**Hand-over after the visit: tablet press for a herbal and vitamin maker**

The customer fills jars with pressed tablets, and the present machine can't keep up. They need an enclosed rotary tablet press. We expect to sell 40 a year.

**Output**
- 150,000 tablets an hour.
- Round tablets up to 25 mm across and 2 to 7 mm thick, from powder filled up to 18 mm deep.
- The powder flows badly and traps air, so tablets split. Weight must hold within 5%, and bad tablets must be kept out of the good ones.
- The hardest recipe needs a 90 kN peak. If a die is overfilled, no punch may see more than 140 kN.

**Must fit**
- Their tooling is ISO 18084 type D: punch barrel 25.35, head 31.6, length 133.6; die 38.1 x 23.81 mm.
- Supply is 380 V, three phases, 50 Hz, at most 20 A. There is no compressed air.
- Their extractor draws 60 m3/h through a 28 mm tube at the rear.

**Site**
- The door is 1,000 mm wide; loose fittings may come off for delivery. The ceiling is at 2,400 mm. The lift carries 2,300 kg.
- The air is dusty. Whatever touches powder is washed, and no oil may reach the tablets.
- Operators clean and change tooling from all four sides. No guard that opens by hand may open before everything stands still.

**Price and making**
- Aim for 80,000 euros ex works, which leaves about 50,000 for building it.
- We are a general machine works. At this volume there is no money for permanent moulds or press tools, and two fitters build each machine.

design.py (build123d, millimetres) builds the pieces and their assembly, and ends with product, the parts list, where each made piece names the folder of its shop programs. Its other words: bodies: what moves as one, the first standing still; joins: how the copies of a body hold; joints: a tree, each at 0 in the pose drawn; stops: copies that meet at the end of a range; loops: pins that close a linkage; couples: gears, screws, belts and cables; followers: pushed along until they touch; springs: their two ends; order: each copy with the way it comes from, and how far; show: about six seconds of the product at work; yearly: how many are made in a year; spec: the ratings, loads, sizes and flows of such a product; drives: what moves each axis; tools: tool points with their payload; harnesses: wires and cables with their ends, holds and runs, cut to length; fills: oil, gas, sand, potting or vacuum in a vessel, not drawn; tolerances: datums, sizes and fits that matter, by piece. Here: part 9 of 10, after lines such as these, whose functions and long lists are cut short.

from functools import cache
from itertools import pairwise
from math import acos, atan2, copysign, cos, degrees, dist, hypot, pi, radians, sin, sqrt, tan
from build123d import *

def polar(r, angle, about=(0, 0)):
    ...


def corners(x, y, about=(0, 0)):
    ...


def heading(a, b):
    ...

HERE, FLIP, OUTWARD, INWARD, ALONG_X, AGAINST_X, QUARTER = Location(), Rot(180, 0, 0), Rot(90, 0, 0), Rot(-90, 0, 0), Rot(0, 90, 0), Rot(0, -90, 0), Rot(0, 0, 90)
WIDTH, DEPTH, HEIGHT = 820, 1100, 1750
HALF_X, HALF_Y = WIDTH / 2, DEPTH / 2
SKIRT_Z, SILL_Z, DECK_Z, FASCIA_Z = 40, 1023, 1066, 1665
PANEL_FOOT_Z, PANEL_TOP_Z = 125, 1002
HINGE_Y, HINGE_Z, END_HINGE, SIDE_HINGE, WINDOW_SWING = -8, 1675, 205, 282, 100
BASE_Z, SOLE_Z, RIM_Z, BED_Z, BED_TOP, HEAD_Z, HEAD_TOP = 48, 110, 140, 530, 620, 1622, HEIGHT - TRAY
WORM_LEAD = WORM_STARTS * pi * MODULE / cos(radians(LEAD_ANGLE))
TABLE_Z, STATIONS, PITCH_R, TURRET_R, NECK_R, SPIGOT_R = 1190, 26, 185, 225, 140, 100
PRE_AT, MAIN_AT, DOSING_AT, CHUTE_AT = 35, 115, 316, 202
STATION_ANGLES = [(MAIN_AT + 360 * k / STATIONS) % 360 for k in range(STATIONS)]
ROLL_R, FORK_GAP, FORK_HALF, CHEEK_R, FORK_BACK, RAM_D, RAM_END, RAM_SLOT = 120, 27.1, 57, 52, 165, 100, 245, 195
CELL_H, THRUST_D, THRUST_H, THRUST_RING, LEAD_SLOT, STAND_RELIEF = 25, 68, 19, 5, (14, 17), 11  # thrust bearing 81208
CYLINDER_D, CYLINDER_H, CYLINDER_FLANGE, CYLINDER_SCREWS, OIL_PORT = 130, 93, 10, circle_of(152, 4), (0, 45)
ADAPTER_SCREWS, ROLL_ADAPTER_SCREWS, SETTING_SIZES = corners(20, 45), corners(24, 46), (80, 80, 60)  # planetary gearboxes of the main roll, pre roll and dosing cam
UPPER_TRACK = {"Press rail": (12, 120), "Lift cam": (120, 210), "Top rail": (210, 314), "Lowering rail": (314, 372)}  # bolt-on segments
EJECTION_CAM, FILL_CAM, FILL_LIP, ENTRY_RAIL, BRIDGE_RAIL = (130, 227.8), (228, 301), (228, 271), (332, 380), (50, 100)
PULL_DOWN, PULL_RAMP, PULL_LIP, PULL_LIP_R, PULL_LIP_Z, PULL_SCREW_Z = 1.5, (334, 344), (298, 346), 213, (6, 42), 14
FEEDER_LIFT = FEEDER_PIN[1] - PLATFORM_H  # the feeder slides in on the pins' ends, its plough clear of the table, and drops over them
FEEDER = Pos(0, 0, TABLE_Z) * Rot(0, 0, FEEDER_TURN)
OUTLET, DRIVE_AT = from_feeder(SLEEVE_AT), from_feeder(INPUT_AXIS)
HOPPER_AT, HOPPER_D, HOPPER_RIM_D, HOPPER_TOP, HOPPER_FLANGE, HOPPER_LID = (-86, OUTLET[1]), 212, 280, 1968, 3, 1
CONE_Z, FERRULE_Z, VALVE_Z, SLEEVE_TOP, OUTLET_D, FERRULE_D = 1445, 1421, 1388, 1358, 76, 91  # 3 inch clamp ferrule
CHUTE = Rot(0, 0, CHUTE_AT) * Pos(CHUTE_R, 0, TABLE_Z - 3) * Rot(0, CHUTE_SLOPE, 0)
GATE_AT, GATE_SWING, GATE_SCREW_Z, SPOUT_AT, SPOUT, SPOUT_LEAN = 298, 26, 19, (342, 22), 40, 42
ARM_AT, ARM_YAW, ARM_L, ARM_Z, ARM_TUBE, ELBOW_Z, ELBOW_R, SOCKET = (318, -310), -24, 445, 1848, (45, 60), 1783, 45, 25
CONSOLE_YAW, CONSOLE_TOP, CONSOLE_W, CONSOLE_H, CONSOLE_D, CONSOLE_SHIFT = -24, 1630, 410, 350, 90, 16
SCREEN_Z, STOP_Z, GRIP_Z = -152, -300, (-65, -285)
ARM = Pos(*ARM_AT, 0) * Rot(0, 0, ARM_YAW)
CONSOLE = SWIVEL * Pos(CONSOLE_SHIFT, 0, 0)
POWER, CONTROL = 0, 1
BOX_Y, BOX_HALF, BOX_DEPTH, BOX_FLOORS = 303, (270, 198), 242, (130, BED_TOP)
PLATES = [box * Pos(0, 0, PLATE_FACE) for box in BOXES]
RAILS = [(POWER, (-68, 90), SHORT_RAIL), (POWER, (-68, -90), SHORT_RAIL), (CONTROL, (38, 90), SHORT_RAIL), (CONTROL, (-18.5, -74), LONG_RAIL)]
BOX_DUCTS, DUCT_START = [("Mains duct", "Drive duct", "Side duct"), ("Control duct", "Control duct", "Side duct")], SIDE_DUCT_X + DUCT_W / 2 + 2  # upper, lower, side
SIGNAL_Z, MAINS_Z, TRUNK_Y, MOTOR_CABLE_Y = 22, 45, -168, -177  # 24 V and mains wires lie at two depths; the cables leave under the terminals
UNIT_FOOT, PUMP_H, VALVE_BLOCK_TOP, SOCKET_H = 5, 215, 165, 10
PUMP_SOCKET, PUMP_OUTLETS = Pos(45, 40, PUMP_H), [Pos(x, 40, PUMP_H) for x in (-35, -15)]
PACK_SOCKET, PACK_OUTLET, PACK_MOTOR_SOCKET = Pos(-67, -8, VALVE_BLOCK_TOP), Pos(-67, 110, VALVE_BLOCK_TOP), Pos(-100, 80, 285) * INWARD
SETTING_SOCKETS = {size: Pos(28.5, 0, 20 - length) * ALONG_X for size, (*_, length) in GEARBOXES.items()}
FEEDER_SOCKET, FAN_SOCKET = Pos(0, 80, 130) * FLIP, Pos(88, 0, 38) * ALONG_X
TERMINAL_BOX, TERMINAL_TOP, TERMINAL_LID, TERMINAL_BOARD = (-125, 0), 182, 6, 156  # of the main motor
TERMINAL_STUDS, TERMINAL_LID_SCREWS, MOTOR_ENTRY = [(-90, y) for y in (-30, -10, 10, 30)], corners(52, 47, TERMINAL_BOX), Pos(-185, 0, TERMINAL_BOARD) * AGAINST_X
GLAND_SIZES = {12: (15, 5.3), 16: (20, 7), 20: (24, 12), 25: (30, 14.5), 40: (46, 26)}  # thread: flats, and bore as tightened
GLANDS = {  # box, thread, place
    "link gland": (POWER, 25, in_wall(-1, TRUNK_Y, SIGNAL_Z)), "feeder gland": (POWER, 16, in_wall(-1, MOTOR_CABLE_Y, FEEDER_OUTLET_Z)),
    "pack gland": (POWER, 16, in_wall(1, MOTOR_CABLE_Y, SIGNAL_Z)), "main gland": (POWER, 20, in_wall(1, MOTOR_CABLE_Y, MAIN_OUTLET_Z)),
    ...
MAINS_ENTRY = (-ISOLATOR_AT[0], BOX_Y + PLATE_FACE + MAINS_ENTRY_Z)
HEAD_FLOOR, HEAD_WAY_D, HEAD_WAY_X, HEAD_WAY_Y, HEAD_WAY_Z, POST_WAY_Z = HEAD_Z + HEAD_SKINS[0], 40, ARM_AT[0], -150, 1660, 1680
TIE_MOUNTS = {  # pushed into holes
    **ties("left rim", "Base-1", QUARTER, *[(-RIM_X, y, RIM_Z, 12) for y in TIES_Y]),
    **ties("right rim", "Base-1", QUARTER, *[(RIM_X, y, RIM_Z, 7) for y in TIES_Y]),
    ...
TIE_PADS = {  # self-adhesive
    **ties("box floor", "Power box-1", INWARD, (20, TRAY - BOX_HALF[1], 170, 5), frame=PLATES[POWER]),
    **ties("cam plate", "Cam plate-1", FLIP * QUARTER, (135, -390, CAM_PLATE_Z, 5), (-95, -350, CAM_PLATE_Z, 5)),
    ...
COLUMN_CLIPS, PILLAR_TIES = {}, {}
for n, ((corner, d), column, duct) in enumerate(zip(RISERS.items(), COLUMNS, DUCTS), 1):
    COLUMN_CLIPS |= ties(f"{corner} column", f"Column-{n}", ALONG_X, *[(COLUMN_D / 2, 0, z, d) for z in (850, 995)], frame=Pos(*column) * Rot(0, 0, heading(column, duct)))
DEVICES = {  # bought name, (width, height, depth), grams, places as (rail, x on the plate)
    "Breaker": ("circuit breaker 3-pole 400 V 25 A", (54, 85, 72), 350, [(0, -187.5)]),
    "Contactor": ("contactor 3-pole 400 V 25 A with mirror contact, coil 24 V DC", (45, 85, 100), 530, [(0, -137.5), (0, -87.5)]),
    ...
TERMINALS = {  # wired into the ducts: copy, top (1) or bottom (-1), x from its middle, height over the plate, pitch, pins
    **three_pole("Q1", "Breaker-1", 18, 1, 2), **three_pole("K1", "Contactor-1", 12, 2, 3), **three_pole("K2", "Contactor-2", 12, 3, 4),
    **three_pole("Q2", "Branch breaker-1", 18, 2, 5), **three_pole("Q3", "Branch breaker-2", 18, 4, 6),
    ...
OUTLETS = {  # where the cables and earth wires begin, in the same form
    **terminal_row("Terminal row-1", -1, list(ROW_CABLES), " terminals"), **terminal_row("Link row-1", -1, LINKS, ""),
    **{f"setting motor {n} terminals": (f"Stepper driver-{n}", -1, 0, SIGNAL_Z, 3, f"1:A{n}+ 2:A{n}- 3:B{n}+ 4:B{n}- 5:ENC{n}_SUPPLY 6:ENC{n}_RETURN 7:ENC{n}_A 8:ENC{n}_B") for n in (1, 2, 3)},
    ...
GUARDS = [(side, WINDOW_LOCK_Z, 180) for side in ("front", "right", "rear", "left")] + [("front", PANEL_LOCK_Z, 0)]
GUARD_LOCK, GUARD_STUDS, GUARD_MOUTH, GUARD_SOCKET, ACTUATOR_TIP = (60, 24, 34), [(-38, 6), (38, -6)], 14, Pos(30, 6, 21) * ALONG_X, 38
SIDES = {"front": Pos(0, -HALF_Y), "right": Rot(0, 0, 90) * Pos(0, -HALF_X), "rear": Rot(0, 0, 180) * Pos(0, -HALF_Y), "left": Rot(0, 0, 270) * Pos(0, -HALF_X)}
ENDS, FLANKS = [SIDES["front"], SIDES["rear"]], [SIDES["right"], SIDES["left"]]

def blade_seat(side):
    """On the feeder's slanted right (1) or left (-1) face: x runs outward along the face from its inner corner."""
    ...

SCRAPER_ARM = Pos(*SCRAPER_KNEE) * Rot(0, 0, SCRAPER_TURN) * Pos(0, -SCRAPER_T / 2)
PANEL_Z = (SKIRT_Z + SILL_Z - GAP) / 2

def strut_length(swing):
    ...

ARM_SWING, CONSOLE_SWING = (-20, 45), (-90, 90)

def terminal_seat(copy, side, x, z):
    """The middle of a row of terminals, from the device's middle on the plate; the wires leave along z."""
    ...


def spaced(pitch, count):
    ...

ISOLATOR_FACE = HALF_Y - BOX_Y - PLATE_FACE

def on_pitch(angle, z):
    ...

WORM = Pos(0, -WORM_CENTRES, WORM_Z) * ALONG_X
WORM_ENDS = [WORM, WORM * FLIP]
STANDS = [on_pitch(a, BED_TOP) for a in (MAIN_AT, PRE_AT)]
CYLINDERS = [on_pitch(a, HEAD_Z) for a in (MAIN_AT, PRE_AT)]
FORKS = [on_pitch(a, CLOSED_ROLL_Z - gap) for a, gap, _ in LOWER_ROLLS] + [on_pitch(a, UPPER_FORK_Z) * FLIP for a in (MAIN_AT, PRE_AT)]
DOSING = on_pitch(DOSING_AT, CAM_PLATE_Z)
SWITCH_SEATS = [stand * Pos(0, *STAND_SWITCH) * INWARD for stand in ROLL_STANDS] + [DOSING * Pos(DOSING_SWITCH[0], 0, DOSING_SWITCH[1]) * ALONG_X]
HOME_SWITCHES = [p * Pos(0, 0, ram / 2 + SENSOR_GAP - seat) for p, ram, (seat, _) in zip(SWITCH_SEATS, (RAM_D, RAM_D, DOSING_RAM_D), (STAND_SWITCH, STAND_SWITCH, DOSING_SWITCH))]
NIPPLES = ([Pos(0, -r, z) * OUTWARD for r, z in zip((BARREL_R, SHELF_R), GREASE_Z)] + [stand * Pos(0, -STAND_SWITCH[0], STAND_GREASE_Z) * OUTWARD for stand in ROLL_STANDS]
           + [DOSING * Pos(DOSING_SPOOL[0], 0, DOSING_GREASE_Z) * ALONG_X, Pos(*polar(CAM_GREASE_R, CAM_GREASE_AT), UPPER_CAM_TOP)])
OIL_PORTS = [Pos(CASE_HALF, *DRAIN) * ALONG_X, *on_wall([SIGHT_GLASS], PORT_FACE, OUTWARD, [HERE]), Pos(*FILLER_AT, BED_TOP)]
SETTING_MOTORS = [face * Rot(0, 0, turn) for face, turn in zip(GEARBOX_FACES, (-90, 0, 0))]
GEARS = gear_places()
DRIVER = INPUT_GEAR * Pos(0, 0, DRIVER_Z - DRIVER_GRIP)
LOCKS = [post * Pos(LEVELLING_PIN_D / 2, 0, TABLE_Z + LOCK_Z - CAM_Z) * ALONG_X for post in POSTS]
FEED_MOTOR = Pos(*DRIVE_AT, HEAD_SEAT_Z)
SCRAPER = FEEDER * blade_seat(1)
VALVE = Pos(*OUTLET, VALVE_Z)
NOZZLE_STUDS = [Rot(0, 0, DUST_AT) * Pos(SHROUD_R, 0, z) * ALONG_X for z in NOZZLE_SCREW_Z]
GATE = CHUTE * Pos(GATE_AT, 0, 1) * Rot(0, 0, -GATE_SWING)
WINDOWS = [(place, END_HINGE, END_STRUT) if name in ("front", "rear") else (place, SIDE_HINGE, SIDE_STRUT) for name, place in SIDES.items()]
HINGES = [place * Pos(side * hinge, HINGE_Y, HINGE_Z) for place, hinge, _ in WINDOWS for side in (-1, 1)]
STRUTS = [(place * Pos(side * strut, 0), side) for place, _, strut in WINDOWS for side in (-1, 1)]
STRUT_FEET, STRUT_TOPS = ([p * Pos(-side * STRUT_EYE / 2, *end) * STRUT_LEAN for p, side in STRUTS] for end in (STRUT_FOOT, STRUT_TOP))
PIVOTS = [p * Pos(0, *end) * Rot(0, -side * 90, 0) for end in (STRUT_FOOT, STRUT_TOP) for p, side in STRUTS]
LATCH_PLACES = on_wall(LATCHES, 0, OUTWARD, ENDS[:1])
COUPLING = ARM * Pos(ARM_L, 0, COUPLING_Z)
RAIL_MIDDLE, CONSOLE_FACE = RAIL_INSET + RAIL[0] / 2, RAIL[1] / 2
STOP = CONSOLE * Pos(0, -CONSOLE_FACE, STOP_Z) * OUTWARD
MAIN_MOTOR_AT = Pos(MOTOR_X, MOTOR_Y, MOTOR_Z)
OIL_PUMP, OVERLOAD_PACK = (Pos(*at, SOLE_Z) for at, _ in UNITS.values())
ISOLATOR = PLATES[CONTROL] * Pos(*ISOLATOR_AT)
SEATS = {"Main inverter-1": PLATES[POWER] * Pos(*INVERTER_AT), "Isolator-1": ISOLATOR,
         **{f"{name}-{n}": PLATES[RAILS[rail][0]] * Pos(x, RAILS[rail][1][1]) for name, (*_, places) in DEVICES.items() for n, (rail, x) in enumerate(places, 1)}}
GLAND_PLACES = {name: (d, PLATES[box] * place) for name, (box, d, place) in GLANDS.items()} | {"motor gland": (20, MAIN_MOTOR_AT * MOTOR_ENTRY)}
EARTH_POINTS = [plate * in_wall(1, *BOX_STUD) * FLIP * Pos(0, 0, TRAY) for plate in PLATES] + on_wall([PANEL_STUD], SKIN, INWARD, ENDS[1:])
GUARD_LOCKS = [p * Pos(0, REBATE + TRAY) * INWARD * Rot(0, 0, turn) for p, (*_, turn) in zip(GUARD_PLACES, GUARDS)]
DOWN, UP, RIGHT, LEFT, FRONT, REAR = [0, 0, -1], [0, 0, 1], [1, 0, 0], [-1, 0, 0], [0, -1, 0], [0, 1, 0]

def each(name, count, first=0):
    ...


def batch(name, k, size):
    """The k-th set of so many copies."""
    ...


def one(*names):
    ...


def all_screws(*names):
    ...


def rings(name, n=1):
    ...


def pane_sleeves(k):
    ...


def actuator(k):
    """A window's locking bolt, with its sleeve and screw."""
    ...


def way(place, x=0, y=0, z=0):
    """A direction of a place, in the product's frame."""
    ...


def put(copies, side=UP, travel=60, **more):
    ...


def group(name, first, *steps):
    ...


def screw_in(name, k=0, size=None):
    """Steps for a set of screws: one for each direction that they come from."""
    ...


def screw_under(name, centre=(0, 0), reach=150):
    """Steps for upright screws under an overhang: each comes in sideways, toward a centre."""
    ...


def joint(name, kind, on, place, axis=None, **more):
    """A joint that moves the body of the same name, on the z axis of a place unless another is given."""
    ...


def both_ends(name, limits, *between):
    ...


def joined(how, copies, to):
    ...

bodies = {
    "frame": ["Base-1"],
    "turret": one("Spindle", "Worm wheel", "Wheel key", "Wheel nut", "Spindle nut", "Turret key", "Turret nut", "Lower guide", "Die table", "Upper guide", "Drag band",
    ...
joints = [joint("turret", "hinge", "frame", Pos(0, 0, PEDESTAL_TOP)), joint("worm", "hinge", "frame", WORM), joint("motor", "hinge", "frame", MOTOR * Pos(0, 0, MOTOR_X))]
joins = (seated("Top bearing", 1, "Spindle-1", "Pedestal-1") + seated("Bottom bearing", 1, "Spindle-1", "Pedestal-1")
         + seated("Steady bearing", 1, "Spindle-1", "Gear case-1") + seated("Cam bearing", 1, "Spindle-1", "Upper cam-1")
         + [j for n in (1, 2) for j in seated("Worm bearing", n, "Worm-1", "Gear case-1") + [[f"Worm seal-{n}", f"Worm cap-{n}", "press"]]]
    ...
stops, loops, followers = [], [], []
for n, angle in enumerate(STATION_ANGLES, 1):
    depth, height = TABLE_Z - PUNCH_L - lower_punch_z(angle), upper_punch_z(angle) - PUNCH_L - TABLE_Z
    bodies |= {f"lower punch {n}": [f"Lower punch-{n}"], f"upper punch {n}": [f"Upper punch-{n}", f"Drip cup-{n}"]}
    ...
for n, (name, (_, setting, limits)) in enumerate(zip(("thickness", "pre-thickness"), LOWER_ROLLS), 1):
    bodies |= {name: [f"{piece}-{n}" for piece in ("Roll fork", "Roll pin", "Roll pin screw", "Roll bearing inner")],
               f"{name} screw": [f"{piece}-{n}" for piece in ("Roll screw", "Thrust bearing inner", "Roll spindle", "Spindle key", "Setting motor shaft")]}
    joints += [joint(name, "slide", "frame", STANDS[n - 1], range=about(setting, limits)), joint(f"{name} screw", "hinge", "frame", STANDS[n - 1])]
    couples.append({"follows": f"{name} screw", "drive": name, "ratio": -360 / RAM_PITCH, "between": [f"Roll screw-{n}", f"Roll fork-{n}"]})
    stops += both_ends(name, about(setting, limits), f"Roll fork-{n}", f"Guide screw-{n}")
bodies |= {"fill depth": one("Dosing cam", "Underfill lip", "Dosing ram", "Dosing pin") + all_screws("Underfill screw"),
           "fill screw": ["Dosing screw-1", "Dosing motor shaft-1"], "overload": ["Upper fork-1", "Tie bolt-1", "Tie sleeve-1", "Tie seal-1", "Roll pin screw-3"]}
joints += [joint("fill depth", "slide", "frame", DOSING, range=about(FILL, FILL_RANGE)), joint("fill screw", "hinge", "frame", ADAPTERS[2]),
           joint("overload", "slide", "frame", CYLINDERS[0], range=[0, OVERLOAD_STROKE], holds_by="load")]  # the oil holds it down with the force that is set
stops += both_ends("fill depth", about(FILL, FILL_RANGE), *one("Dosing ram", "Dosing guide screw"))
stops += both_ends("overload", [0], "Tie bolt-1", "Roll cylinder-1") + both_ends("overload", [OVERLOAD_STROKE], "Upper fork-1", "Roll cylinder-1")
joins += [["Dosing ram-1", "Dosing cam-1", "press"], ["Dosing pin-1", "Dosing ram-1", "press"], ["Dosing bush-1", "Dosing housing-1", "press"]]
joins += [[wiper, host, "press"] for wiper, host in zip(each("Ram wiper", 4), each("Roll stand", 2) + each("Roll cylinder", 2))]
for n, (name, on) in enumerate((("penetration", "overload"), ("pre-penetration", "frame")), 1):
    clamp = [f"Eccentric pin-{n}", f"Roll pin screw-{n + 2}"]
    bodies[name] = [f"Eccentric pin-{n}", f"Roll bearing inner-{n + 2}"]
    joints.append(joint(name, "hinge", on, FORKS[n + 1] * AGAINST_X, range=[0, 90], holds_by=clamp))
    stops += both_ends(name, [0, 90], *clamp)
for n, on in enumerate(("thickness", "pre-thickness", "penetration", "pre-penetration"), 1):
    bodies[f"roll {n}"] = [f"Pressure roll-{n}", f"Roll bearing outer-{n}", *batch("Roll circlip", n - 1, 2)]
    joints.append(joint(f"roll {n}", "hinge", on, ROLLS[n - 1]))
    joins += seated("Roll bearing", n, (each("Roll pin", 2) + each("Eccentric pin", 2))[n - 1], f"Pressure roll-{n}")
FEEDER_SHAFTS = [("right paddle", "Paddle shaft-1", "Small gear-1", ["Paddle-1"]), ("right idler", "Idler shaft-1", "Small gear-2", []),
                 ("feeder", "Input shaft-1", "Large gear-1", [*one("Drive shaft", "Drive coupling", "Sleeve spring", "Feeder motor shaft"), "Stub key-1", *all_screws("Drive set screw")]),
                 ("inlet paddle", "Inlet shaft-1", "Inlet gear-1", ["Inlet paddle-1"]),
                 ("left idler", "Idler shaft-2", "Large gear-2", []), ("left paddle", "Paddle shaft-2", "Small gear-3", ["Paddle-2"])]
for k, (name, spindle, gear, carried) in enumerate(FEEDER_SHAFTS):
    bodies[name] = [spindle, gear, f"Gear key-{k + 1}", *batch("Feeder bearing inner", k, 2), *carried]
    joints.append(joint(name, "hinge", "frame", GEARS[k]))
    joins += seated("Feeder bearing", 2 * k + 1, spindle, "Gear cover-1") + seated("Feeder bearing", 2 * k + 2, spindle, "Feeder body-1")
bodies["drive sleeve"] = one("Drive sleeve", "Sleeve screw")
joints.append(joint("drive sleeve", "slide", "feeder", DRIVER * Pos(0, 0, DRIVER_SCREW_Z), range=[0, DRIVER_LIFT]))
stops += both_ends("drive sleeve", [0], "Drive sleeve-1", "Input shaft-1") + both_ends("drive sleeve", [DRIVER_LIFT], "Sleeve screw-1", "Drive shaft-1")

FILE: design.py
bodies |= {"hopper valve": one("Valve disc", "Ball knob"), "reject gate": one("Reject gate", "Solenoid shaft", "Gate set screw")}
joints += [joint("hopper valve", "hinge", "frame", VALVE * AGAINST_X, range=[0, 90], holds_by=one("Valve disc", "Valve body")),
           joint("reject gate", "hinge", "frame", GATE, range=[0, 2 * GATE_SWING])]
stops += both_ends("hopper valve", [0, 90], "Valve disc-1", "Valve body-1") + both_ends("reject gate", [0, 2 * GATE_SWING], "Reject gate-1", "Chute-1")
joins += joined("press", each("Feeder seal", 4), "Feeder body-1") + [["Scraper pin-1", "Scraper-1", "press"], ["Deck seal-1", "Deck collar-1", "press"]]
joins += joined("press", each("Feeder pin", 3), "Platform-1")
joins += joined("press", each("Nozzle stud", 2), "Upper shroud-1")  # they clinch into the sheet
joins += [["Clamp front-1", "Ferrule-1", "clamp"], ["Clamp front-1", "Valve body-1", "clamp"]]
joins += [["Hopper lid-1", "Hopper rim-1", "rests"], ["Dust hose-1", "Dust nozzle-1", "press"], ["Dust hose-1", "Dust pipe-1", "press"]]

# Thread locker, on the screws whose tips ride in slots, on the set screws that turn, on the tie bolts and locking bolts, and on the struts' pivots and the arm's screws
LOCKED = {"Guide screw": each("Roll stand", 2), "Dosing guide screw": one("Dosing housing"), "Sleeve screw": one("Drive sleeve"),
          "Hub set screw": one("Motor pulley", "Worm pulley", "Hand wheel"), "Drive set screw": 2 * one("Drive coupling"), "Encoder set screw": one("Encoder hub"),
          "Grease plug": one("Upper cam", "Gear cover"),
          "Gate set screw": one("Reject gate"), "Latch screw": each("Latch wing", 2), "Shoulder screw": each("Weld boss", len(STRUTS)) + each("Strut bracket", len(STRUTS)),
          "Tie bolt": each("Upper fork", 2), "Actuator screw": each("Window actuator", 4), "Actuator stud": one("Panel actuator"),
          **dict.fromkeys(("Arm screw", "Arm set screw"), one("Swivel elbow", "End elbow", "End elbow", "Coupling"))}
joins += [[copy, host, "glue"] for screw, hosts in LOCKED.items() for copy, host in zip(each(screw, len(hosts)), hosts)]

# TIG seams, and stud welds for bosses and pins
STRUT_LINERS = (3, 4, 4, 1, 1, 2, 2, 3)
joins += joined("weld", one("Hopper rim", "Hopper flange", "Hopper cone", "Probe sleeve"), "Hopper drum-1") + [["Ferrule-1", "Hopper cone-1", "weld"], ["Head cover-1", "Ceiling-1", "weld"]]
joins += joined("weld", one("Chute divider", "Reject spout", "Chute collar", "Chute stand"), "Chute-1")
joins += joined("weld", each("Post liner", 4) + each("Riser tube", 4) + one("Deck collar", "Dust pipe", "Pipe hanger") + each("Weld boss", 6, 8) + each("Weld boss", 4, 22), "Deck-1")
joins += [["Pipe hanger-1", "Dust pipe-1", "weld"]] + [[f"Shroud lip-{n}", f"Lower shroud-{n}", "weld"] for n in (1, 2)]
joins += [["Drip lip-1", "Upper shroud-1", "weld"], ["Drip lip-2", "Rear shroud-1", "weld"]]
joins += [[f"Weld boss-{n}", f"Post liner-{liner}", "weld"] for n, liner in enumerate(STRUT_LINERS, 1)]
joins += [[f"Cover foot-{n}", f"Corner cover-{n}", "weld"] for n in (1, 2, 3, 4)] + [["Hood side-1", "Motor hood-1", "weld"]]
for k, box in enumerate(one("Power box", "Control box")):
    joins += joined("weld", each("Weld boss", 4, 14 + 4 * k), box)
SIDE_FIXINGS = [batch("Weld spacer", k + 2, 2) + batch("Panel pin", k + 1, 2) for k in range(2)]
joins += [[copy, panel, "weld"] for panel, copies in zip(each("Side panel", 2), SIDE_FIXINGS) for copy in copies]

# Windows and panels
GLAZING = [("End pane-1", "End gasket-1"), ("Right pane-1", "Right gasket-1"), ("End pane-2", "End gasket-2"), ("Left pane-1", "Left gasket-1")]
CONSOLE_ASIDE = {"arm": ARM_SWING[0], "console": -ARM_SWING[0] - CONSOLE_YAW}
STRUT_RANGE = [round(min(map(strut_length, range(WINDOW_SWING))) - strut_length(0) - 0.5, 1), round(strut_length(WINDOW_SWING) - strut_length(0), 2)]
for k, (side, (pane, gasket)) in enumerate(zip(SIDES, GLAZING)):
    name = f"{side} window"
    bodies[name] = [pane, gasket, f"Window handle-{k + 1}", *actuator(k), *batch("Hinge leaf", k, 2), *batch("Hinge leaf screw", k, 4), *batch("Handle screw", k, 2),
                    *batch("Strut bracket", k, 2), *batch("Bracket screw", k, 4), *batch("Shoulder screw", k + 4, 2), *batch("Bracket sleeve", k, 4), *pane_sleeves(k)]
    first_strut = [f"Strut rod-{2 * k + 1}", f"Strut tube-{2 * k + 1}"]
    joints.append(joint(name, "hinge", "frame", HINGES[2 * k] * AGAINST_X, range=[0, WINDOW_SWING], holds_by=first_strut, **({"after": CONSOLE_ASIDE} if side == "right" else {})))
    stops += both_ends(name, [0], gasket, "Deck-1") + both_ends(name, [WINDOW_SWING], f"Hinge leaf-{2 * k + 1}", f"Hinge block-{2 * k + 1}")
    joins.append([gasket, pane, "glue"])
    for n in (2 * k + 1, 2 * k + 2):
        bodies |= {f"strut {n}": [f"Strut tube-{n}"], f"strut rod {n}": [f"Strut rod-{n}"]}
        joints += [joint(f"strut {n}", "hinge", "frame", STRUT_FEET[n - 1] * ALONG_X), joint(f"strut rod {n}", "slide", f"strut {n}", STRUT_TOPS[n - 1], range=STRUT_RANGE)]
        loops.append({"between": [f"strut rod {n}", name], "at": list(STRUT_TOPS[n - 1].position), "axis": way(STRUT_TOPS[n - 1], x=1)})
        joins.append([f"Hinge pin-{n}", f"Hinge block-{n}", "press"])
bodies["front panel"] = ["Front panel-1", "Panel actuator-1", "Actuator stud-1", *each("Panel pin", 2), *each("Latch body", 2), *each("Latch nut", 2)]
joints.append(joint("front panel", "slide", "frame", ENDS[0] * Pos(0, 0, PANEL_FOOT_Z) * OUTWARD, range=[0, 120], comes_out=True, after={"latch 1": 90, "latch 2": 90}))
stops += both_ends("front panel", [0], "Front panel-1", "Deck-1")
joins += joined("weld", each("Panel pin", 2), "Front panel-1") + joined("press", each("Panel bush", 6), "Base-1") + joined("weld", each("Weld spacer", 4), "Rear panel-1")
joins += joined("press", each("Guard stud", 2 * len(GUARDS)), "Deck-1") + [["Actuator stud-1", "Front panel-1", "press"]]  # the studs clinch into the sheet
for n, place in enumerate(LATCH_PLACES, 1):
    unit = [f"Latch wing-{n}", f"Latch body-{n}"]
    bodies[f"latch {n}"] = [f"Latch wing-{n}", f"Latch cam-{n}", *batch("Latch screw", n - 1, 1)]
    joints.append(joint(f"latch {n}", "hinge", "front panel", place, range=[0, 90], holds_by=unit))
    stops += both_ends(f"latch {n}", [0, 90], *unit)

# Arm, console and switchgear
CONSOLE_RAILS = one("Console top", "Console left", "Console bottom", "Console right")
bodies |= {
    "arm": one("Swivel elbow", "Arm tube", "End elbow", "Drop tube", "Coupling", "Clamp lever") + all_screws("Arm screw", "Arm set screw"),
    "console": one("Coupling flange", "Console front", "Console back", "Touch panel", "Touch screen", "Stop body", "Stop contacts", "Console handle") + CONSOLE_RAILS
    + each("Console corner", 4) + all_screws("Coupling screw", "Grip screw", "Touch panel screw", "Console screw"),
    "stop button": ["Stop button-1"], "main switch": ["Isolator handle-1"],
}
for name, kind, on, place, limits, unit in (("arm", "hinge", "frame", ARM * Pos(0, 0, ELBOW_Z), ARM_SWING, one("Swivel elbow", "Arm foot")),
                                            ("console", "hinge", "arm", COUPLING, CONSOLE_SWING, one("Coupling flange", "Coupling")),
                                            ("stop button", "slide", "console", STOP * FLIP, (0, 4), one("Stop button", "Stop body")),
                                            ("main switch", "hinge", "frame", ISOLATOR * Pos(0, 0, ISOLATOR_FACE), (0, 90), one("Isolator handle", "Isolator"))):
    joints.append(joint(name, kind, on, place, range=list(limits), holds_by=unit))
    stops += both_ends(name, limits, *unit)
joins += [[f"Console corner-{k + 1}", CONSOLE_RAILS[k - side], "press"] for k in range(4) for side in (0, 1)]
joins.append(["Touch screen-1", "Touch panel-1", "glue"])  # the glass comes bonded behind its bezel
RAIL_DEVICES = [(f"{name}-{n}", rail) for name, (*_, places) in DEVICES.items() for n, (rail, _) in enumerate(places, 1)]
RAIL_COPIES = each("Short rail", 3) + one("Long rail")
DUCT_COPIES = [one(*BOX_DUCTS[POWER]), each("Control duct", 2) + ["Side duct-2"]]
GLAND_COPIES = {name: f"Gland M{size}-{n}" for size in GLAND_SIZES for n, name in enumerate([name for name, (d, _) in GLAND_PLACES.items() if d == size], 1)}
MOUNTS = {name: (f"{piece}-{n}", how, *tie) for piece, how, table in (("Tie mount", "press", TIE_MOUNTS), ("Tie pad", "glue", TIE_PADS), ("Column clip", "clamp", COLUMN_CLIPS))
          for n, (name, tie) in enumerate(table.items(), 1)}
bodies["console"] += [copy for copy, _, host, *_ in MOUNTS.values() if host == "Touch panel-1"]
joins += [[copy, RAIL_COPIES[rail], "snap"] for copy, rail in RAIL_DEVICES] + joined("press", each("Standoff", 4), "Control plate-1")  # the standoffs clinch
joins += [[duct.replace("-", " cover-"), duct, "snap"] for duct in sum(DUCT_COPIES, [])] + [[copy, host, how] for copy, how, host, *_ in MOUNTS.values()]
joins += [[bush, tube, "press"] for bush, tube in zip(each("Riser bush", 8), 2 * each("Riser tube", 4))]
joins += joined("glue", [*each("Box gasket", 2), "Isolator gasket-1"], "Rear panel-1") + joined("snap", one("Filter fan", "Outlet filter"), "Rear panel-1")
joins += [[stud, sheet, "press"] for stud, sheet in zip(each("Earth stud", 3), one("Power box", "Control box", "Rear panel"))]  # they clinch into bare metal


# Order of assembly

def mounts_on(carrier, reach=12, *then):
    """Steps for the tie mounts on a copy: one for each direction that they come from."""
    sides = {}
    for copy, _, host, place, _ in MOUNTS.values():
        if host == carrier:
            sides.setdefault(tuple(way(place, z=reach)), []).append(copy)
    return [{"put": copies, "path": [list(side), *then]} for side, copies in sides.items()]


def gland_steps(box, *sides):
    steps = []
    for side in sides:
        copies = [GLAND_COPIES[name] for name, (on, _, place) in GLANDS.items() if on == box and way(PLATES[box] * place, z=1) == side]
        for pieces_put, reach in ((copies, 12), ([copy.replace("Gland", "Gland nut") for copy in copies], -20)):
            steps.append({"put": pieces_put, "path": [[reach * v for v in side], [0, BOX_DEPTH, 0]]})
    return steps


def box_steps(k, box, path, plate, unit, *first):
    bushes = [put(each("Duct grommet", 2), DOWN, 10)] if k == POWER else []
    return [group(f"switchgear {k + 1}", plate, *first, *mounts_on(plate), put(RAIL_COPIES[2 * k:2 * k + 2] + DUCT_COPIES[k][:2], REAR), put(DUCT_COPIES[k][2], REAR, 70),
                  *screw_in("Rail screw", k, 4), *screw_in("Duct screw", k, 6), put(unit, REAR), *screw_in("Switchgear screw", k, 4),
                  put([copy for copy, rail in RAIL_DEVICES if RAILS[rail][0] == k], REAR, 70)),
            group(f"box {k + 1}", box, put(each("Weld boss", 4, 14 + 4 * k), REAR, 240), put(f"Earth stud-{k + 1}", LEFT, 15), *bushes, *gland_steps(k, RIGHT, LEFT),
                  put(f"@switchgear {k + 1}", REAR, 260), *screw_in("Mounting plate screw", k, 4), *gland_steps(k, UP)),
            {"put": [f"@box {k + 1}"], "path": path}, {"put": batch("Box screw", k, 4), "path": [[0, 0, 32], [0, 250, 0]]}]


def fork_steps(k, pin):
    return [group(f"roll {k + 1}", f"Pressure roll-{k + 1}", put(rings("Roll bearing", k + 1), way(FORKS[k], x=1)),
                  *[put(clip, way(FORKS[k], x=side), 10) for clip, side in zip(batch("Roll circlip", k, 2), (1, -1))]),
            group(f"fork {k + 1}", (each("Roll fork", 2) + each("Upper fork", 2))[k], put(f"@roll {k + 1}", way(FORKS[k], z=1), 190), put(pin, way(FORKS[k], x=1), 120), *screw_in("Roll pin screw", k, 1))]


def setting_motor_group(k):
    if k == 2:
        return group("setting motor 3", "Dosing adapter-1", put(one("Dosing motor", "Dosing motor shaft"), DOWN), *screw_in("Gearhead screw"))
    return group(f"setting motor {k + 1}", f"Motor adapter-{k + 1}", put([f"Setting motor-{k + 1}", f"Setting motor shaft-{k + 1}"], DOWN), *screw_in("Roll gearhead screw", k, 4))


def worm_end_steps(k):
    out, back = way(WORM_ENDS[k], z=1), way(WORM_ENDS[k], z=-1)
    return [put(rings("Worm bearing", k + 1), out, 160), group(f"cap {k + 1}", f"Worm cap-{k + 1}", put([f"Worm shim-{k + 1}"], back, 20), put(f"Cap seal-{k + 1}", back, 20)),
            put(f"@cap {k + 1}", out, 130), *screw_in("Cap screw", k, 4), put(f"Worm seal-{k + 1}", out, 120)]


def adjuster_steps(k):
    """The home sensor and the grease nipple of a roll stand or of the dosing housing."""
    out = way(SWITCH_SEATS[k], z=1)
    return [put(f"Home sensor-{k + 1}", out, 15), put(f"Sensor nut-{k + 1}", out, 40), put(f"Grease nipple-{k + 3}", way(NIPPLES[k + 2], z=1), 12)]


def gear_group(k):
    name, spindle, gear, _ = FEEDER_SHAFTS[k]
    return group(f"{name} shaft", spindle, put(f"Gear key-{k + 1}", way(GEARS[k], x=1), 10), put(gear, DOWN, 20),
                 put(rings("Feeder bearing", 2 * k + 1), DOWN, 10), put(rings("Feeder bearing", 2 * k + 2), UP, 110))


def strut_steps(n):
    side, out = way(PIVOTS[n - 1], z=1), way(STRUTS[n - 1][0], y=-1)
    return [group(f"strut {n}", f"Strut bracket-{n}", put([f"Strut tube-{n}", f"Strut rod-{n}"], side, 25), put(f"Shoulder screw-{n + len(STRUTS)}", side, 22)),
            {"put": [f"@strut {n}"], "path": [way(PIVOTS[n - 1], z=25), [100 * v for v in out]]},
            {"put": [f"Shoulder screw-{n}"], "path": [way(PIVOTS[n - 1], z=25), [100 * v for v in out]]}]


def window_steps(k):
    place, (pane, gasket) = WINDOWS[k][0], GLAZING[k]
    out, (bolt, sleeve, _) = way(place, y=-1), actuator(k)
    return [*strut_steps(2 * k + 1), *strut_steps(2 * k + 2),
            group(f"window {k + 1}", pane, put(sleeve, out, 15), put([gasket, bolt], way(place, y=1)), *screw_in("Actuator screw", k, 1),
                  put([*batch("Hinge leaf", k, 2), f"Window handle-{k + 1}"], out),
                  put(pane_sleeves(k), way(place, y=1), 15), put(batch("Bracket sleeve", k, 4), out, 15),
                  *screw_in("Hinge leaf screw", k, 4), *screw_in("Handle screw", k, 2)),
            put(f"@window {k + 1}", out, 220), put(batch("Hinge pin", k, 2), way(place, x=1), 95), *screw_in("Bracket screw", k, 4)]


def front_panel_steps():
    steps = [group("front", "Front panel-1", put(each("Panel pin", 2), REAR), put("Actuator stud-1", FRONT, 15), put("Panel actuator-1", REAR),
                   *[put([f"Latch body-{n}", f"Latch wing-{n}"], FRONT) for n in (1, 2)], put(each("Latch nut", 2), REAR)),
             put("@front", FRONT)]
    return steps + [{"put": batch(name, k, 1), "path": [[0, 110, 0], [0, 0, -50], [side * HALF_X, 0, 0]]} for name in ("Latch cam", "Latch screw") for k, side in enumerate((-1, 1))]


def side_panel_steps(k):
    """The panel's foot swings onto its pins, and its top is screwed to the deck from outside."""
    flank = FLANKS[k]
    swing = {"at": list((flank * Pos(0, 0, 2 * PANEL_Z - SKIRT_Z)).position), "axis": way(flank, x=1), "angle": -1.5}
    return [group(f"side {k + 1}", f"Side panel-{k + 1}", put(SIDE_FIXINGS[k], way(flank, y=1))),
            {"put": [f"@side {k + 1}"], "turn": swing, "path": [way(flank, y=-15), [0, DEPTH, 0]]},
            *screw_in("Side panel screw", k, 2)]


def fork_key_steps(k):
    return [put(f"Fork key-{k + 1}", way(CYLINDERS[k], x=1), 40), *screw_in("Fork key screw", k, 2)]


def cylinder_screw_steps(k):
    return [{"put": [copy], "path": [[0, 0, -27], way(CYLINDERS[k], *polar(55, heading((0, 0), at))), [0, 0, -300]]} for copy, at in zip(batch("Cylinder screw", k, 4), CYLINDER_SCREWS)]


SLANT = [round(200 * v, 3) for v in Vector(HOPPER_AT[0] - OUTLET[0], 0, HEIGHT - CONE_Z).normalized()]
order = [
    {"put": ["Base-1"]}, put(each("Foot nut", 4), DOWN, 20), put(each("Levelling foot", 4), DOWN, 70),
    *[put(batch("Panel bush", k, 2), side, 20) for k, side in enumerate((FRONT, RIGHT, LEFT))], *mounts_on("Base-1", 150, [0, 0, 300]),
    put("Motor plate-1", UP, 450), put(each("Plate washer", 4), UP, 450), put(all_screws("Motor plate screw"), UP, 450),
    {"group": "motor", "steps": [{"put": one("Main motor", "Main motor shaft")}, put("Motor key-1", DOWN, 12), put("Motor pulley-1", RIGHT, 90), *screw_in("Hub set screw", 0, 1)]},
    put("@motor", UP, 450), put(each("Foot washer", 2), REAR), put(each("Foot washer", 2, 2), FRONT),
    {"put": batch("Motor screw", 0, 2), "path": [[0, 0, 32], [0, 80, 0], [0, 0, 400]]}, *screw_in("Motor screw", 1, 2),
    group("tension screw", "Tension screw-1", put("Tension nut-1", FRONT)), put("Tension block-1"), *screw_in("Tension block screw"), put("@tension screw", REAR),
    *box_steps(POWER, "Power box-1", [[0, 0, 60], [0, -150, 0], [0, 0, 400]], "Power plate-1", "Main inverter-1"),
    put(one("Oil pump", "Overload pack"), UP, 450), *screw_in("Unit screw"), put("Gear fan-1"), put(all_screws("Fan screw")),
    put(GLAND_COPIES["motor gland"], LEFT, 12), put(each("Terminal nut", 4)), put("Terminal lid-1"), *screw_in("Terminal lid screw"),

    *[setting_motor_group(k) for k in range(3)],
    group("spindle", "Spindle-1", put(rings("Top bearing"), DOWN, 700), put("Turret key-1", RIGHT, 20)),
    group("pedestal", "Pedestal-1", put("@spindle", UP, 700), put(rings("Bottom bearing"), DOWN, 300), put("Spindle tab washer-1", DOWN, 280), put("Spindle nut-1", DOWN, 280),
          group("bearing cover", "Bearing cover-1", put("Top seal-1")), put("@bearing cover", UP, 380), *screw_in("Bearing cover screw"), put(each("Grease nipple", 2), FRONT)),
    group("gear case", "Gear case-1", put("Steady bearing outer-1", UP, 180)),  # an NU bearing parts: its outer ring, with the rollers, is pressed in on the bench
    group("bed", "Bed-1", put("@pedestal", UP, 280), *screw_under("Pedestal screw"), put("Spindle seal-1", DOWN, 200), put("Wheel key-1", RIGHT, 20), put("Worm wheel-1", DOWN, 140),
          put("Wheel tab washer-1", DOWN), put("Wheel nut-1", DOWN), put("Steady bearing inner-1", DOWN), put("Steady circlip-1", DOWN, 10),
          put("Case gasket-1", DOWN, 200), put("@gear case", DOWN, 200), put(each("Dowel 10x40", 2), DOWN, 220), *screw_in("Case screw"),
          *[put(copy, way(port, z=1), 20) for port, *copies in zip(OIL_PORTS, each("Port washer", 3), one("Oil plug", "Oil sight", "Breather")) for copy in copies],
          put(one("Core plug", "Oil kerb"), UP, 20),
          put("Worm-1", RIGHT, 400, lead=WORM_LEAD, at=list(WORM.position)), *worm_end_steps(0), *worm_end_steps(1),
          put(each("Worm key", 2), DOWN, 12), put("Worm pulley-1", RIGHT, 80), put("Hand wheel-1", LEFT), *screw_in("Hub set screw", 1, 1), *screw_in("Hub set screw", 2, 1),
          *[group(f"roll spindle {n}", f"Roll spindle-{n}", put(f"Spindle key-{n}", way(stand, x=1), 10)) for n, stand in enumerate(STANDS, 1)],
          put("@roll spindle 1", DOWN, 120), put("@roll spindle 2", DOWN, 120),
          put("@setting motor 1", DOWN), put("@setting motor 2", DOWN), put(all_screws("Roll adapter screw"), DOWN, 230), *mounts_on("Bed-1")),
    put("@bed", UP, 220), put(each("Bed dowel", 2), UP, 120), *screw_in("Bed screw"),
    {"put": ["Belt-1"], "in_place": "wound"},  # endless, lifted over the rims with the motor slid back
    {"put": ["Waste bottle-1"], "path": [[0, 0, -190], [0, -140, 0], [150, 0, 0]]},

    *fork_steps(0, "Roll pin-1"), *fork_steps(1, "Roll pin-2"),
    put(each("Load cell", 2)), put(rings("Thrust bearing")), put(rings("Thrust bearing", 2)), put(each("Roll screw", 2)),
    *[group(f"stand {k + 1}", f"Roll stand-{k + 1}", put(f"Ram wiper-{k + 1}", UP, 10), *adjuster_steps(k)) for k in range(2)],
    put("@stand 1", UP, 130), put("@stand 2", UP, 130), *screw_in("Stand screw"),
    put("@fork 1", UP, 115), put("@fork 2", UP, 115), *screw_in("Guide screw"),
    group("dosing unit", "Dosing housing-1", put("Dosing screw-1", DOWN, 100), put("Dosing bush-1", DOWN), put("@setting motor 3", DOWN), *screw_in("Adapter screw"),
          put("Dosing ram-1", UP, 100), *screw_in("Dosing guide screw"), *adjuster_steps(2)),
    group("lower cams", "Cam plate-1", put("Ejection shim-1"), *[put(cam) for cam in one("Ejection cam", "Fill cam", "Entry rail", "Bridge rail")], *screw_in("Cam screw"),
          put("@dosing unit", DOWN), *screw_under("Dosing housing screw", polar(PITCH_R, DOSING_AT)), put("Dosing cam-1"), put("Dosing pin-1", way(DOSING, x=1)),
          put("Loading plug-1", DOWN, 80), *screw_in("Loading plug screw"), put("Oiler-1"), put("Oiler nut-1", DOWN), put("Oil fitting-1", DOWN),
          put(each("Feeder post", 2) + ["Feeder column-1"]), *screw_in("Post screw"), *screw_in("Feeder column screw"), *mounts_on("Cam plate-1")),
    put("@lower cams", UP, 740), put("Dowel 10x40-3"), *screw_in("Cam plate screw"),

    group("lower guide", "Lower guide-1", put(each("Lower seal", STATIONS), UP, 10), put(each("Lower punch", STATIONS), DOWN, 120),
          *[put(f"Drag plug-{n}", way(on_pitch(a, 0), x=1), 20) for n, a in enumerate(STATION_ANGLES, 1)],
          {"put": ["Drag band-1"], "in_place": "wound"}),  # laid round the guide and hooked

    put("@lower guide", UP, 380), put("Turret tab washer-1", UP, 240), put("Turret nut-1", UP, 240), put("Die table-1", UP, 250), put(each("Turret dowel", 2)), put(each("Die", STATIONS), UP, 30),
    *[put(f"Die lock screw-{n}", way(on_pitch(a, 0), x=1), 25) for n, a in enumerate(STATION_ANGLES, 1)],
    {"put": ["Fill cam lip-1"], "path": [way(on_pitch(sum(FILL_LIP) / 2, 0), x=36), [0, 0, 330]]}, *screw_in("Lip screw"),
    {"put": ["Underfill lip-1"], "path": [way(on_pitch(sum(PULL_LIP) / 2, 0), x=36), [0, 0, 330]]}, *screw_in("Underfill screw"),
    group("upper cam", "Upper cam-1", put(rings("Cam bearing"), DOWN), put("Cam circlip-1", DOWN, 22), put("Cam seal-1", DOWN, 15), put("Nose seal-1", UP, 15),
          *screw_in("Grease plug", 0, 1), put("Grease nipple-6"), *[put(segment) for segment in one(*UPPER_TRACK)], put(all_screws("Track screw")), put("Oil fitting-2"),
          *[put(f"Upper punch-{n}", way(on_pitch(a, 0), x=1), 40) for n, a in enumerate(STATION_ANGLES, 1)]),
    group("upper guide", "Upper guide-1", put(each("Upper seal", STATIONS), DOWN, 10), put("@upper cam", UP, 120), put(each("Drip cup", STATIONS), DOWN, 25)),
    put("@upper guide", UP, 230), put(all_screws("Turret screw"), UP, 220), put("Lowering cam-1"), *screw_in("Lowering cam screw"),
    {"group": "encoder", "steps": [{"put": one("Encoder", "Encoder hub")}, put("Encoder tether-1", DOWN), *screw_in("Encoder screw")]},
    put("Encoder stub-1"), put(each("Tether spacer", 2)), put("@encoder", UP, 70), *screw_in("Tether screw"), *screw_in("Encoder set screw"), put("Cam post-1"), *screw_under("Cam post screw"),
    group("post shim", "Post shim-1", put(each("Grommet", 2, 1), DOWN, 10)), put("@post shim"),

    *box_steps(CONTROL, "Control box-1", [[0, 0, 450]], "Control plate-1", one("Isolator", "Isolator handle"),
               put(each("Standoff", 4), FRONT, 20), put("Amplifier board-1", REAR), *screw_in("Board screw")),
    *mounts_on("Power box-1"), *mounts_on("Control box-1"), put(each("Nut M6", 2), RIGHT, 12), {"put": one("Earth screw"), "path": [[0, 0, 100], [-200, 0, 0]]},
    put([duct.replace("-", " cover-") for duct in sum(DUCT_COPIES, [])], REAR, 150),
    put(each("Column", 4) + each("Deck pillar", 4)), put(each("Column clip", len(COLUMN_CLIPS)), UP, 900),
    group("deck", "Deck-1", *[put(batch("Guard stud", k, 2), way(p, z=-1), 22) for k, p in enumerate(GUARD_LOCKS)],
          put(each("Riser tube", 4)), put(each("Post liner", 4) + ["Deck collar-1"]), put(["Pipe hanger-1", *each("Weld boss", 4, 22)], DOWN), put("Dust pipe-1", DOWN),
          {"put": each("Weld boss", 2, 8), "path": [[0, -10, 0], [0, 0, -50], [0, 80, 0]]},
          *[put(each("Weld boss", 2, 10 + 2 * k), way(flank, y=1), 20) for k, flank in enumerate(FLANKS)],
          *[put(f"Weld boss-{n}", way(p, z=1), 20) for n, p in enumerate(PIVOTS[:len(STRUTS)], 1)],
          *[put(copies, way(p, z=1), 20) for k, p in enumerate(GUARD_LOCKS) for copies in (batch("Guard lock", k, 1), batch("Guard nut", k, 2))],
          put(each("Riser bush", 4), DOWN, 15), put(each("Riser bush", 4, 4), UP, 20), *mounts_on("Deck-1")),
    put("@deck", UP, 870), *screw_in("Deck screw"),
    {"put": ["Deck seal-1"], "in_place": "wound"},  # opened at its split, laid round the lower guide and pushed into the collar
    *[group(f"lower shroud {n}", f"Lower shroud-{n}", put(f"Shroud lip-{n}")) for n in (1, 2)],
    {"put": ["@lower shroud 1"], "turn": {"at": [0, 0, DECK_Z], "axis": UP, "angle": 180}, "path": [[0, 250, 0]]}, put("@lower shroud 2", REAR, 250), *screw_in("Lower shroud screw"),
    group("chute", "Chute-1", put("Chute divider-1", way(CHUTE, z=1)), put("Reject spout-1", way(CHUTE, z=-1)), put("Chute collar-1", way(CHUTE, x=-1), 330), put("Chute stand-1", DOWN),
          {"put": ["Reject gate-1"], "path": [way(CHUTE, x=-150), way(CHUTE, z=60)]}, put("Chute lid-1", way(CHUTE, x=1), 380), *screw_in("Chute lid screw"),
          put(one("Gate solenoid", "Solenoid plug", "Solenoid shaft"), way(CHUTE, z=1)), *screw_in("Solenoid screw"), put("Gate set screw-1", way(GATE, x=1), 90), put("Grommet-1", LEFT, 10)),
    put("@chute", UP, 200), *screw_in("Chute stand screw"),
    group("platform", "Platform-1", put(each("Levelling pin", 2), DOWN, 20), put(each("Feeder pin", 3), UP, 20), *screw_in("Jack screw")),
    put("@platform", UP, 40), *screw_in("Platform screw"), *screw_in("Levelling lock screw"), put("Lock knob-1", way(LOCKS[1], z=1), 15),
    *[gear_group(k) for k in range(len(GEARS))],
    group("scraper", "Scraper-1", put("Scraper blade-1", DOWN, 15), put("Scraper pin-1", way(SCRAPER * SCRAPER_ARM, y=-1), 15), put(each("Scraper plunger", 2), UP, 15)),
    group("feeder", "Feeder body-1", put(each("Feeder seal", 4), UP, 30), *[put(f"@{name} shaft", DOWN, 125) for name, *_ in FEEDER_SHAFTS],
          put("Gear gasket-1", DOWN), put("Gear cover-1", DOWN), *screw_in("Gear cover screw"), *screw_in("Grease plug", 1, 1),
          put(each("Paddle", 2), UP, 30), put("Feeder lid-1", UP, 80), *screw_in("Feeder lid screw"), put(each("Lid knob", 2), UP, 20),
          put("Inlet paddle-1"), put("Inlet housing-1", UP, 80), *screw_in("Inlet screw"),
          put("Feeder sole-1", DOWN), *screw_in("Sole screw"), put("@scraper", way(SCRAPER, y=1), 10), *screw_in("Scraper screw"),
          put("Takeoff blade-1", way(FEEDER * blade_seat(-1), y=-1), 10), *screw_in("Blade screw")),
    {"put": ["@feeder"], "path": [[0, 0, FEEDER_LIFT], way(FEEDER, y=-120)]}, put(each("Star knob", 2), UP, 65),

    *fork_steps(2, "Eccentric pin-1"), *fork_steps(3, "Eccentric pin-2"),
    group("main cylinder", "Roll cylinder-1", put(one("Ram seal", "Bolt seal"), DOWN, 100), put("Ram wiper-3", DOWN, 10), put("@fork 3", DOWN, 90),
          put("Tie sleeve-1"), put("Tie seal-1"), put("Tie bolt-1", UP, 90), *fork_key_steps(0)),
    group("pre cylinder", "Roll cylinder-2", put("Ram spacer-1", DOWN, 90), put("Ram wiper-4", DOWN, 10), put("@fork 4", DOWN, 90),
          put("Tie sleeve-2"), put("Tie bolt-2", UP, 90), *fork_key_steps(1)),
    group("ceiling", "Ceiling-1", put("Head cover-1", DOWN)),
    group("head", "Head-1", put("@ceiling", DOWN), *screw_in("Ceiling screw"), put("@main cylinder", DOWN, 120), put("@pre cylinder", DOWN, 120),
          *cylinder_screw_steps(0), *cylinder_screw_steps(1), put(each("Shroud post", 4), DOWN), put(all_screws("Shroud post screw"), UP, 150), *mounts_on("Head-1")),
    put("@head", UP, 430), put(each("Column washer", 4)), put(each("Column nut", 4)), put(all_screws("Head screw"), UP, 150),
    {"put": ["Accumulator-1"], "path": [[0, 73, 0], [0, 0, 120]]}, put("Cylinder elbow-1"),
    group("rear shroud", "Rear shroud-1", put("Drip lip-2", DOWN)), put("@rear shroud", REAR, 250), *screw_in("Rear shroud screw"),
    group("shroud", "Upper shroud-1", put("Drip lip-1", DOWN), put(each("Nozzle stud", 2), way(NOZZLE_STUDS[0], z=-1), 30)), put("@shroud", FRONT, 250), *screw_in("Shroud screw"),
    put("Dust nozzle-1", way(NOZZLE_STUDS[0], z=1), 70), put(each("Nut M6", 2, len(EARTH_POINTS)), way(NOZZLE_STUDS[0], z=1), 15),
    {"put": ["Dust hose-1"], "in_place": "threaded"},  # bent, and pushed on at both ends
    put("Sleeve-1", UP, 20), put(one("Valve body", "Valve disc"), UP, 30), put("Ball knob-1", DOWN, 12), put("Clamp gasket-1", UP, 10),

    *[group(f"corner {n}", f"Corner cover-{n}", put(f"Cover foot-{n}", DOWN, 10)) for n in (1, 2, 3, 4)],
    *[put(f"@corner {n}", [i * sqrt(0.5), j * sqrt(0.5), 0]) for n, (i, j) in enumerate(corners(1, 1), 1)], *screw_in("Cover screw"),
    group("roof", "Roof-1", *[put(batch("Hinge block", k, 2), way(place, y=-1)) for k, place in enumerate(SIDES.values())], *screw_in("Hinge block screw"),
          put(one("Lamp stem", "Lamp lens")), *screw_in("Lamp screw")),
    put("@roof", UP, 100), *screw_in("Roof screw"), put(each("Eye plug", 4), UP, 30), put("Roof hatch-1"), *screw_in("Hatch screw"),
    group("feeder drive", "Drive shaft-1", put("Sleeve spring-1", DOWN), put("Drive sleeve-1", DOWN), *screw_in("Sleeve screw"),
          put("Stub key-1", way(DRIVER, x=1), 10), put("Drive coupling-1"), put(one("Feeder motor", "Feeder motor shaft")), *screw_in("Drive set screw")),
    put("@feeder drive", UP, 490), *screw_in("Feeder motor screw"),
    group("hood", "Motor hood-1", put("Hood side-1", RIGHT), put(one("Level sensor", "Loader socket"), LEFT), put(each("Fitting nut", 2), RIGHT, 15), *mounts_on("Motor hood-1")),
    put("@hood", UP, 170), *screw_in("Hood screw"),
    group("hopper", "Hopper drum-1", put("Hopper flange-1", DOWN), put("Hopper rim-1"), put("Hopper cone-1", DOWN), put("Ferrule-1", DOWN),
          put("Probe sleeve-1", REAR), put("Level probe-1", REAR)),
    {"put": ["@hopper"], "path": [SLANT, [0, 0, 200]]}, *screw_under("Hopper screw", HOPPER_AT, 50), put("Hopper lid-1"),
    put("Clamp back-1", REAR, 50), put("Clamp front-1", FRONT, 160), *screw_in("Clamp screw"),
    *front_panel_steps(), *side_panel_steps(0), *side_panel_steps(1),
    group("rear", "Rear panel-1", put(each("Weld spacer", 4), FRONT), put([*each("Box gasket", 2), "Isolator gasket-1"], FRONT), put(one("Filter fan", "Outlet filter"), REAR, 70),
          put("Earth stud-3", REAR, 15), put("Nut M6-3", FRONT, 12)),
    put("@rear", REAR), *screw_in("Rear panel screw"),
    *[step for k in range(4) for step in window_steps(k)],

    put(one("Arm foot", "Swivel elbow")), *screw_under("Arm foot screw", ARM_AT, 40), put("Arm tube-1", way(ARM, x=1)), put("End elbow-1", way(ARM, x=1)), put("Drop tube-1", DOWN),
    put(one("Coupling", "Coupling flange"), DOWN), *screw_in("Arm screw"), *screw_in("Arm set screw"), put("Clamp lever-1", way(ARM, y=-1), 20),
    group("console right", "Console right-1", put("Console corner-1"), put("Console corner-4", DOWN)),
    group("console", "Console left-1", put("Console corner-2"), put("Console corner-3", DOWN), put("Console handle-1", way(CONSOLE, x=-1)), put(all_screws("Grip screw"), way(CONSOLE, x=1), 35),
          put(one("Console top", "Console bottom"), way(CONSOLE, x=1)), put("@console right", way(CONSOLE, x=1))),
    put("@console", DOWN), put(all_screws("Coupling screw"), DOWN, 35),
    group("console front", "Console front-1", put(one("Touch panel", "Touch screen"), way(CONSOLE, y=-1)), *screw_in("Touch panel screw"),
          put(one("Stop body", "Stop button"), way(CONSOLE, y=-1)), put("Stop contacts-1", way(CONSOLE, y=1)), *mounts_on("Touch panel-1")),
    put("@console front", way(CONSOLE, y=-1), 70), put("Console back-1", way(CONSOLE, y=1)), *screw_in("Console screw"),
]

# Wiring and oil lines
# 380 V, three phases, 18 A from the works' supply (cable "mains", up through the base): isolator, breaker Q1, and from there
#   through Q2 to the power supply, and through contactors K1 and K2 to the main inverter (cable "main motor", 16 A) and to Q3,
#   which feeds the feeder inverter ("feeder motor", 0.4 A) and the pump starter ("pack motor", 1.1 A).
# 24 V, 1 A from the power supply to the fans ("gear fan", "filter fan"), and 8 A ("supply link") through the fuse module's four channels:
#   +24V, 2 A: controller, touch panel ("console" and the network cable), amplifier board, and the sensors on the controller's inputs
#   ("encoder", "home 1" to "home 3", "level" with the probe's lead, the level switch in "oil pump", the pressure sensor in "pack valves");
#   +24V_STOP, 2 A: safety relay, whose two channels run through the stop button ("console") and the five guard locks ("... guard"), closed only when shut and locked,
#   and whose outputs feed the coils of K1 and K2 and the main inverter's safe torque off ("drive link", which also takes run and speed signals to inverters and starter).
#   It frees the locks (UNLOCK) 15 s after these outputs have dropped, three times the run-down, and only if the controller, which sees the encoder stand still, asks (OPEN);
#   +24V_STEP, 3 A: through the safety relay to the closed-loop stepper drivers ("setting motor 1" to "setting motor 3", one at a time);
#   +24V_OUT, 4 A: the controller's outputs to "solenoid", "lamp", "oil pump", the dump valve in "pack valves" and the loader socket in "level".
# 10 V, 30 mA from the amplifier board: "load cell 1" and "load cell 2"; their signals reach the controller at 1 V for 25 kN.
# The glands earth the screens.

CORE_COLOURS = dict(enumerate(("brown", "white", "blue", "black", "grey", "pink", "violet", "orange", "red", "green", "yellow", "beige"), 1))  # by pin, IEC 60947-5-2
PHASE_COLOURS = {"L1": "brown", "L2": "black", "L3": "grey", "PE": "green-yellow"}
GAUGES = [  # nets by their beginning, wire, amps
    (("1L", "2L", "3L", "4L"), "6 mm2 black", 18), (("5L", "6L"), "1.5 mm2 black", 2), ("PE/main", "6 mm2 green-yellow", 0), ("PE", "1.5 mm2 green-yellow", 0),
    (("+24V_IN", "GND_IN"), "1.5 mm2 blue", 8), (("+24V", "GND"), "0.75 mm2 blue", 4), (("OIL_PUMP", "UNLOCK"), "0.5 mm2 blue", 1.3), ("", "0.5 mm2 blue", 0.5)]
PLUG_LENGTHS = {"ferrule": 5, "ring": 11, "M8": 30, "M12": 40, "RJ45": 22, "pluggable": 10, "Mini-Fit": 11, "Micro-Fit": 9}
BREAKOUT_PITCH, BRANCH, HEADER_TOP, SLACK = 50, 35, 28, 0.015
ON_BED, UNDER_BED, ON_RIM, IN_HEAD = BED_TOP + 13, BED_Z - 11, RIM_Z + 13, HEAD_FLOOR + 16
LINK_Z, GLAND_Z = (floor + BOX_HALF[1] + TRUNK_Y for floor in BOX_FLOORS)


def point(place, x=0, y=0, z=0):
    return [round(v, 2) + 0 for v in (place * Pos(x, y, z)).position]


def pins_of(text):
    return dict(pin.split(":") for pin in text.split())


def wire_end(on, by, place, rise=0, **more):
    """The wire leaves along a place's z, so far up it; the pins stand along x."""
    return {"on": on, "by": by, "at": point(place, z=rise), "out": way(place, z=1), "row": way(place, x=1), **more}


def terminal_end(copy, side, x, z, pitch, pins):
    seat = SEATS[copy] * terminal_seat(copy, side, x, z)
    return wire_end(copy, "ferrule", seat, pins={pin: point(seat, *at) for pin, at in zip(pins_of(pins), spaced(pitch, len(pins.split())))})


def ring_end(on, d, place, out, **more):
    return {"on": on, "by": f"ring M{d}", "at": point(place), "out": out, "row": way(place, z=1), **more}


SCREEN_AT = CONSOLE * Pos(0, -CONSOLE_FACE, SCREEN_Z)
HOOD_PLUG, CONSOLE_STRIP = [212, -305, HEIGHT + 30], CONSOLE * Pos(-8, 6, -110) * FLIP
WIRE_ENDS = {
    **{name: terminal_end(*row) for name, row in (TERMINALS | OUTLETS).items()},
    **{name: {"board": "Amplifier board-1", "ref": f"J{n}", "fitted_in_place": True}
       for n, name in enumerate(("board supply", "load cell 1 terminals", "load cell 2 terminals", "board forces"), 1)},
    **{f"load cell {n}": wire_end(f"Load cell-{n}", "lead", stand * Pos(0, 0, CELL_H / 2) * ALONG_X, RAM_D / 2) for n, stand in enumerate(STANDS, 1)},
    **{f"setting motor {n}": wire_end(copy, "M12 8", p * SETTING_SOCKETS[size], SOCKET_H, keyed="label")
       for n, (copy, p, size) in enumerate(zip(each("Setting motor", 2) + one("Dosing motor"), SETTING_MOTORS, SETTING_SIZES), 1)},
    **{f"home {n}": wire_end(f"Home sensor-{n}", "M8 3", p, 45) for n, p in enumerate(HOME_SWITCHES, 1)},
    **{f"{side} guard": wire_end(f"Guard lock-{n}", "M8 6", p * GUARD_SOCKET, SOCKET_H) for n, (side, p) in enumerate(zip([*SIDES, "panel"], GUARD_LOCKS), 1)},
    **{f"outlet {n}": wire_end("Oil pump-1", "fitting", OIL_PUMP * p, SOCKET_H) for n, p in enumerate(PUMP_OUTLETS, 1)},
    "mains": {"by": "open", "at": [*MAINS_ENTRY, BASE_Z], "out": UP},
    "main motor": ring_end("Main motor-1", 5, MAIN_MOTOR_AT * Pos(TERMINAL_STUDS[0][0], 0, TERMINAL_BOARD), LEFT,
                           pins={str(n): point(MAIN_MOTOR_AT, *at, TERMINAL_BOARD) for n, at in enumerate(TERMINAL_STUDS, 1)}),
    "feeder motor": wire_end("Feeder motor-1", "M12 power", FEED_MOTOR * FEEDER_SOCKET, SOCKET_H, after="Feeder motor screw-1"),
    "pack motor": wire_end("Overload pack-1", "M12 power", OVERLOAD_PACK * PACK_MOTOR_SOCKET, SOCKET_H),
    "pack valves": wire_end("Overload pack-1", "M12 4", OVERLOAD_PACK * PACK_SOCKET, SOCKET_H),
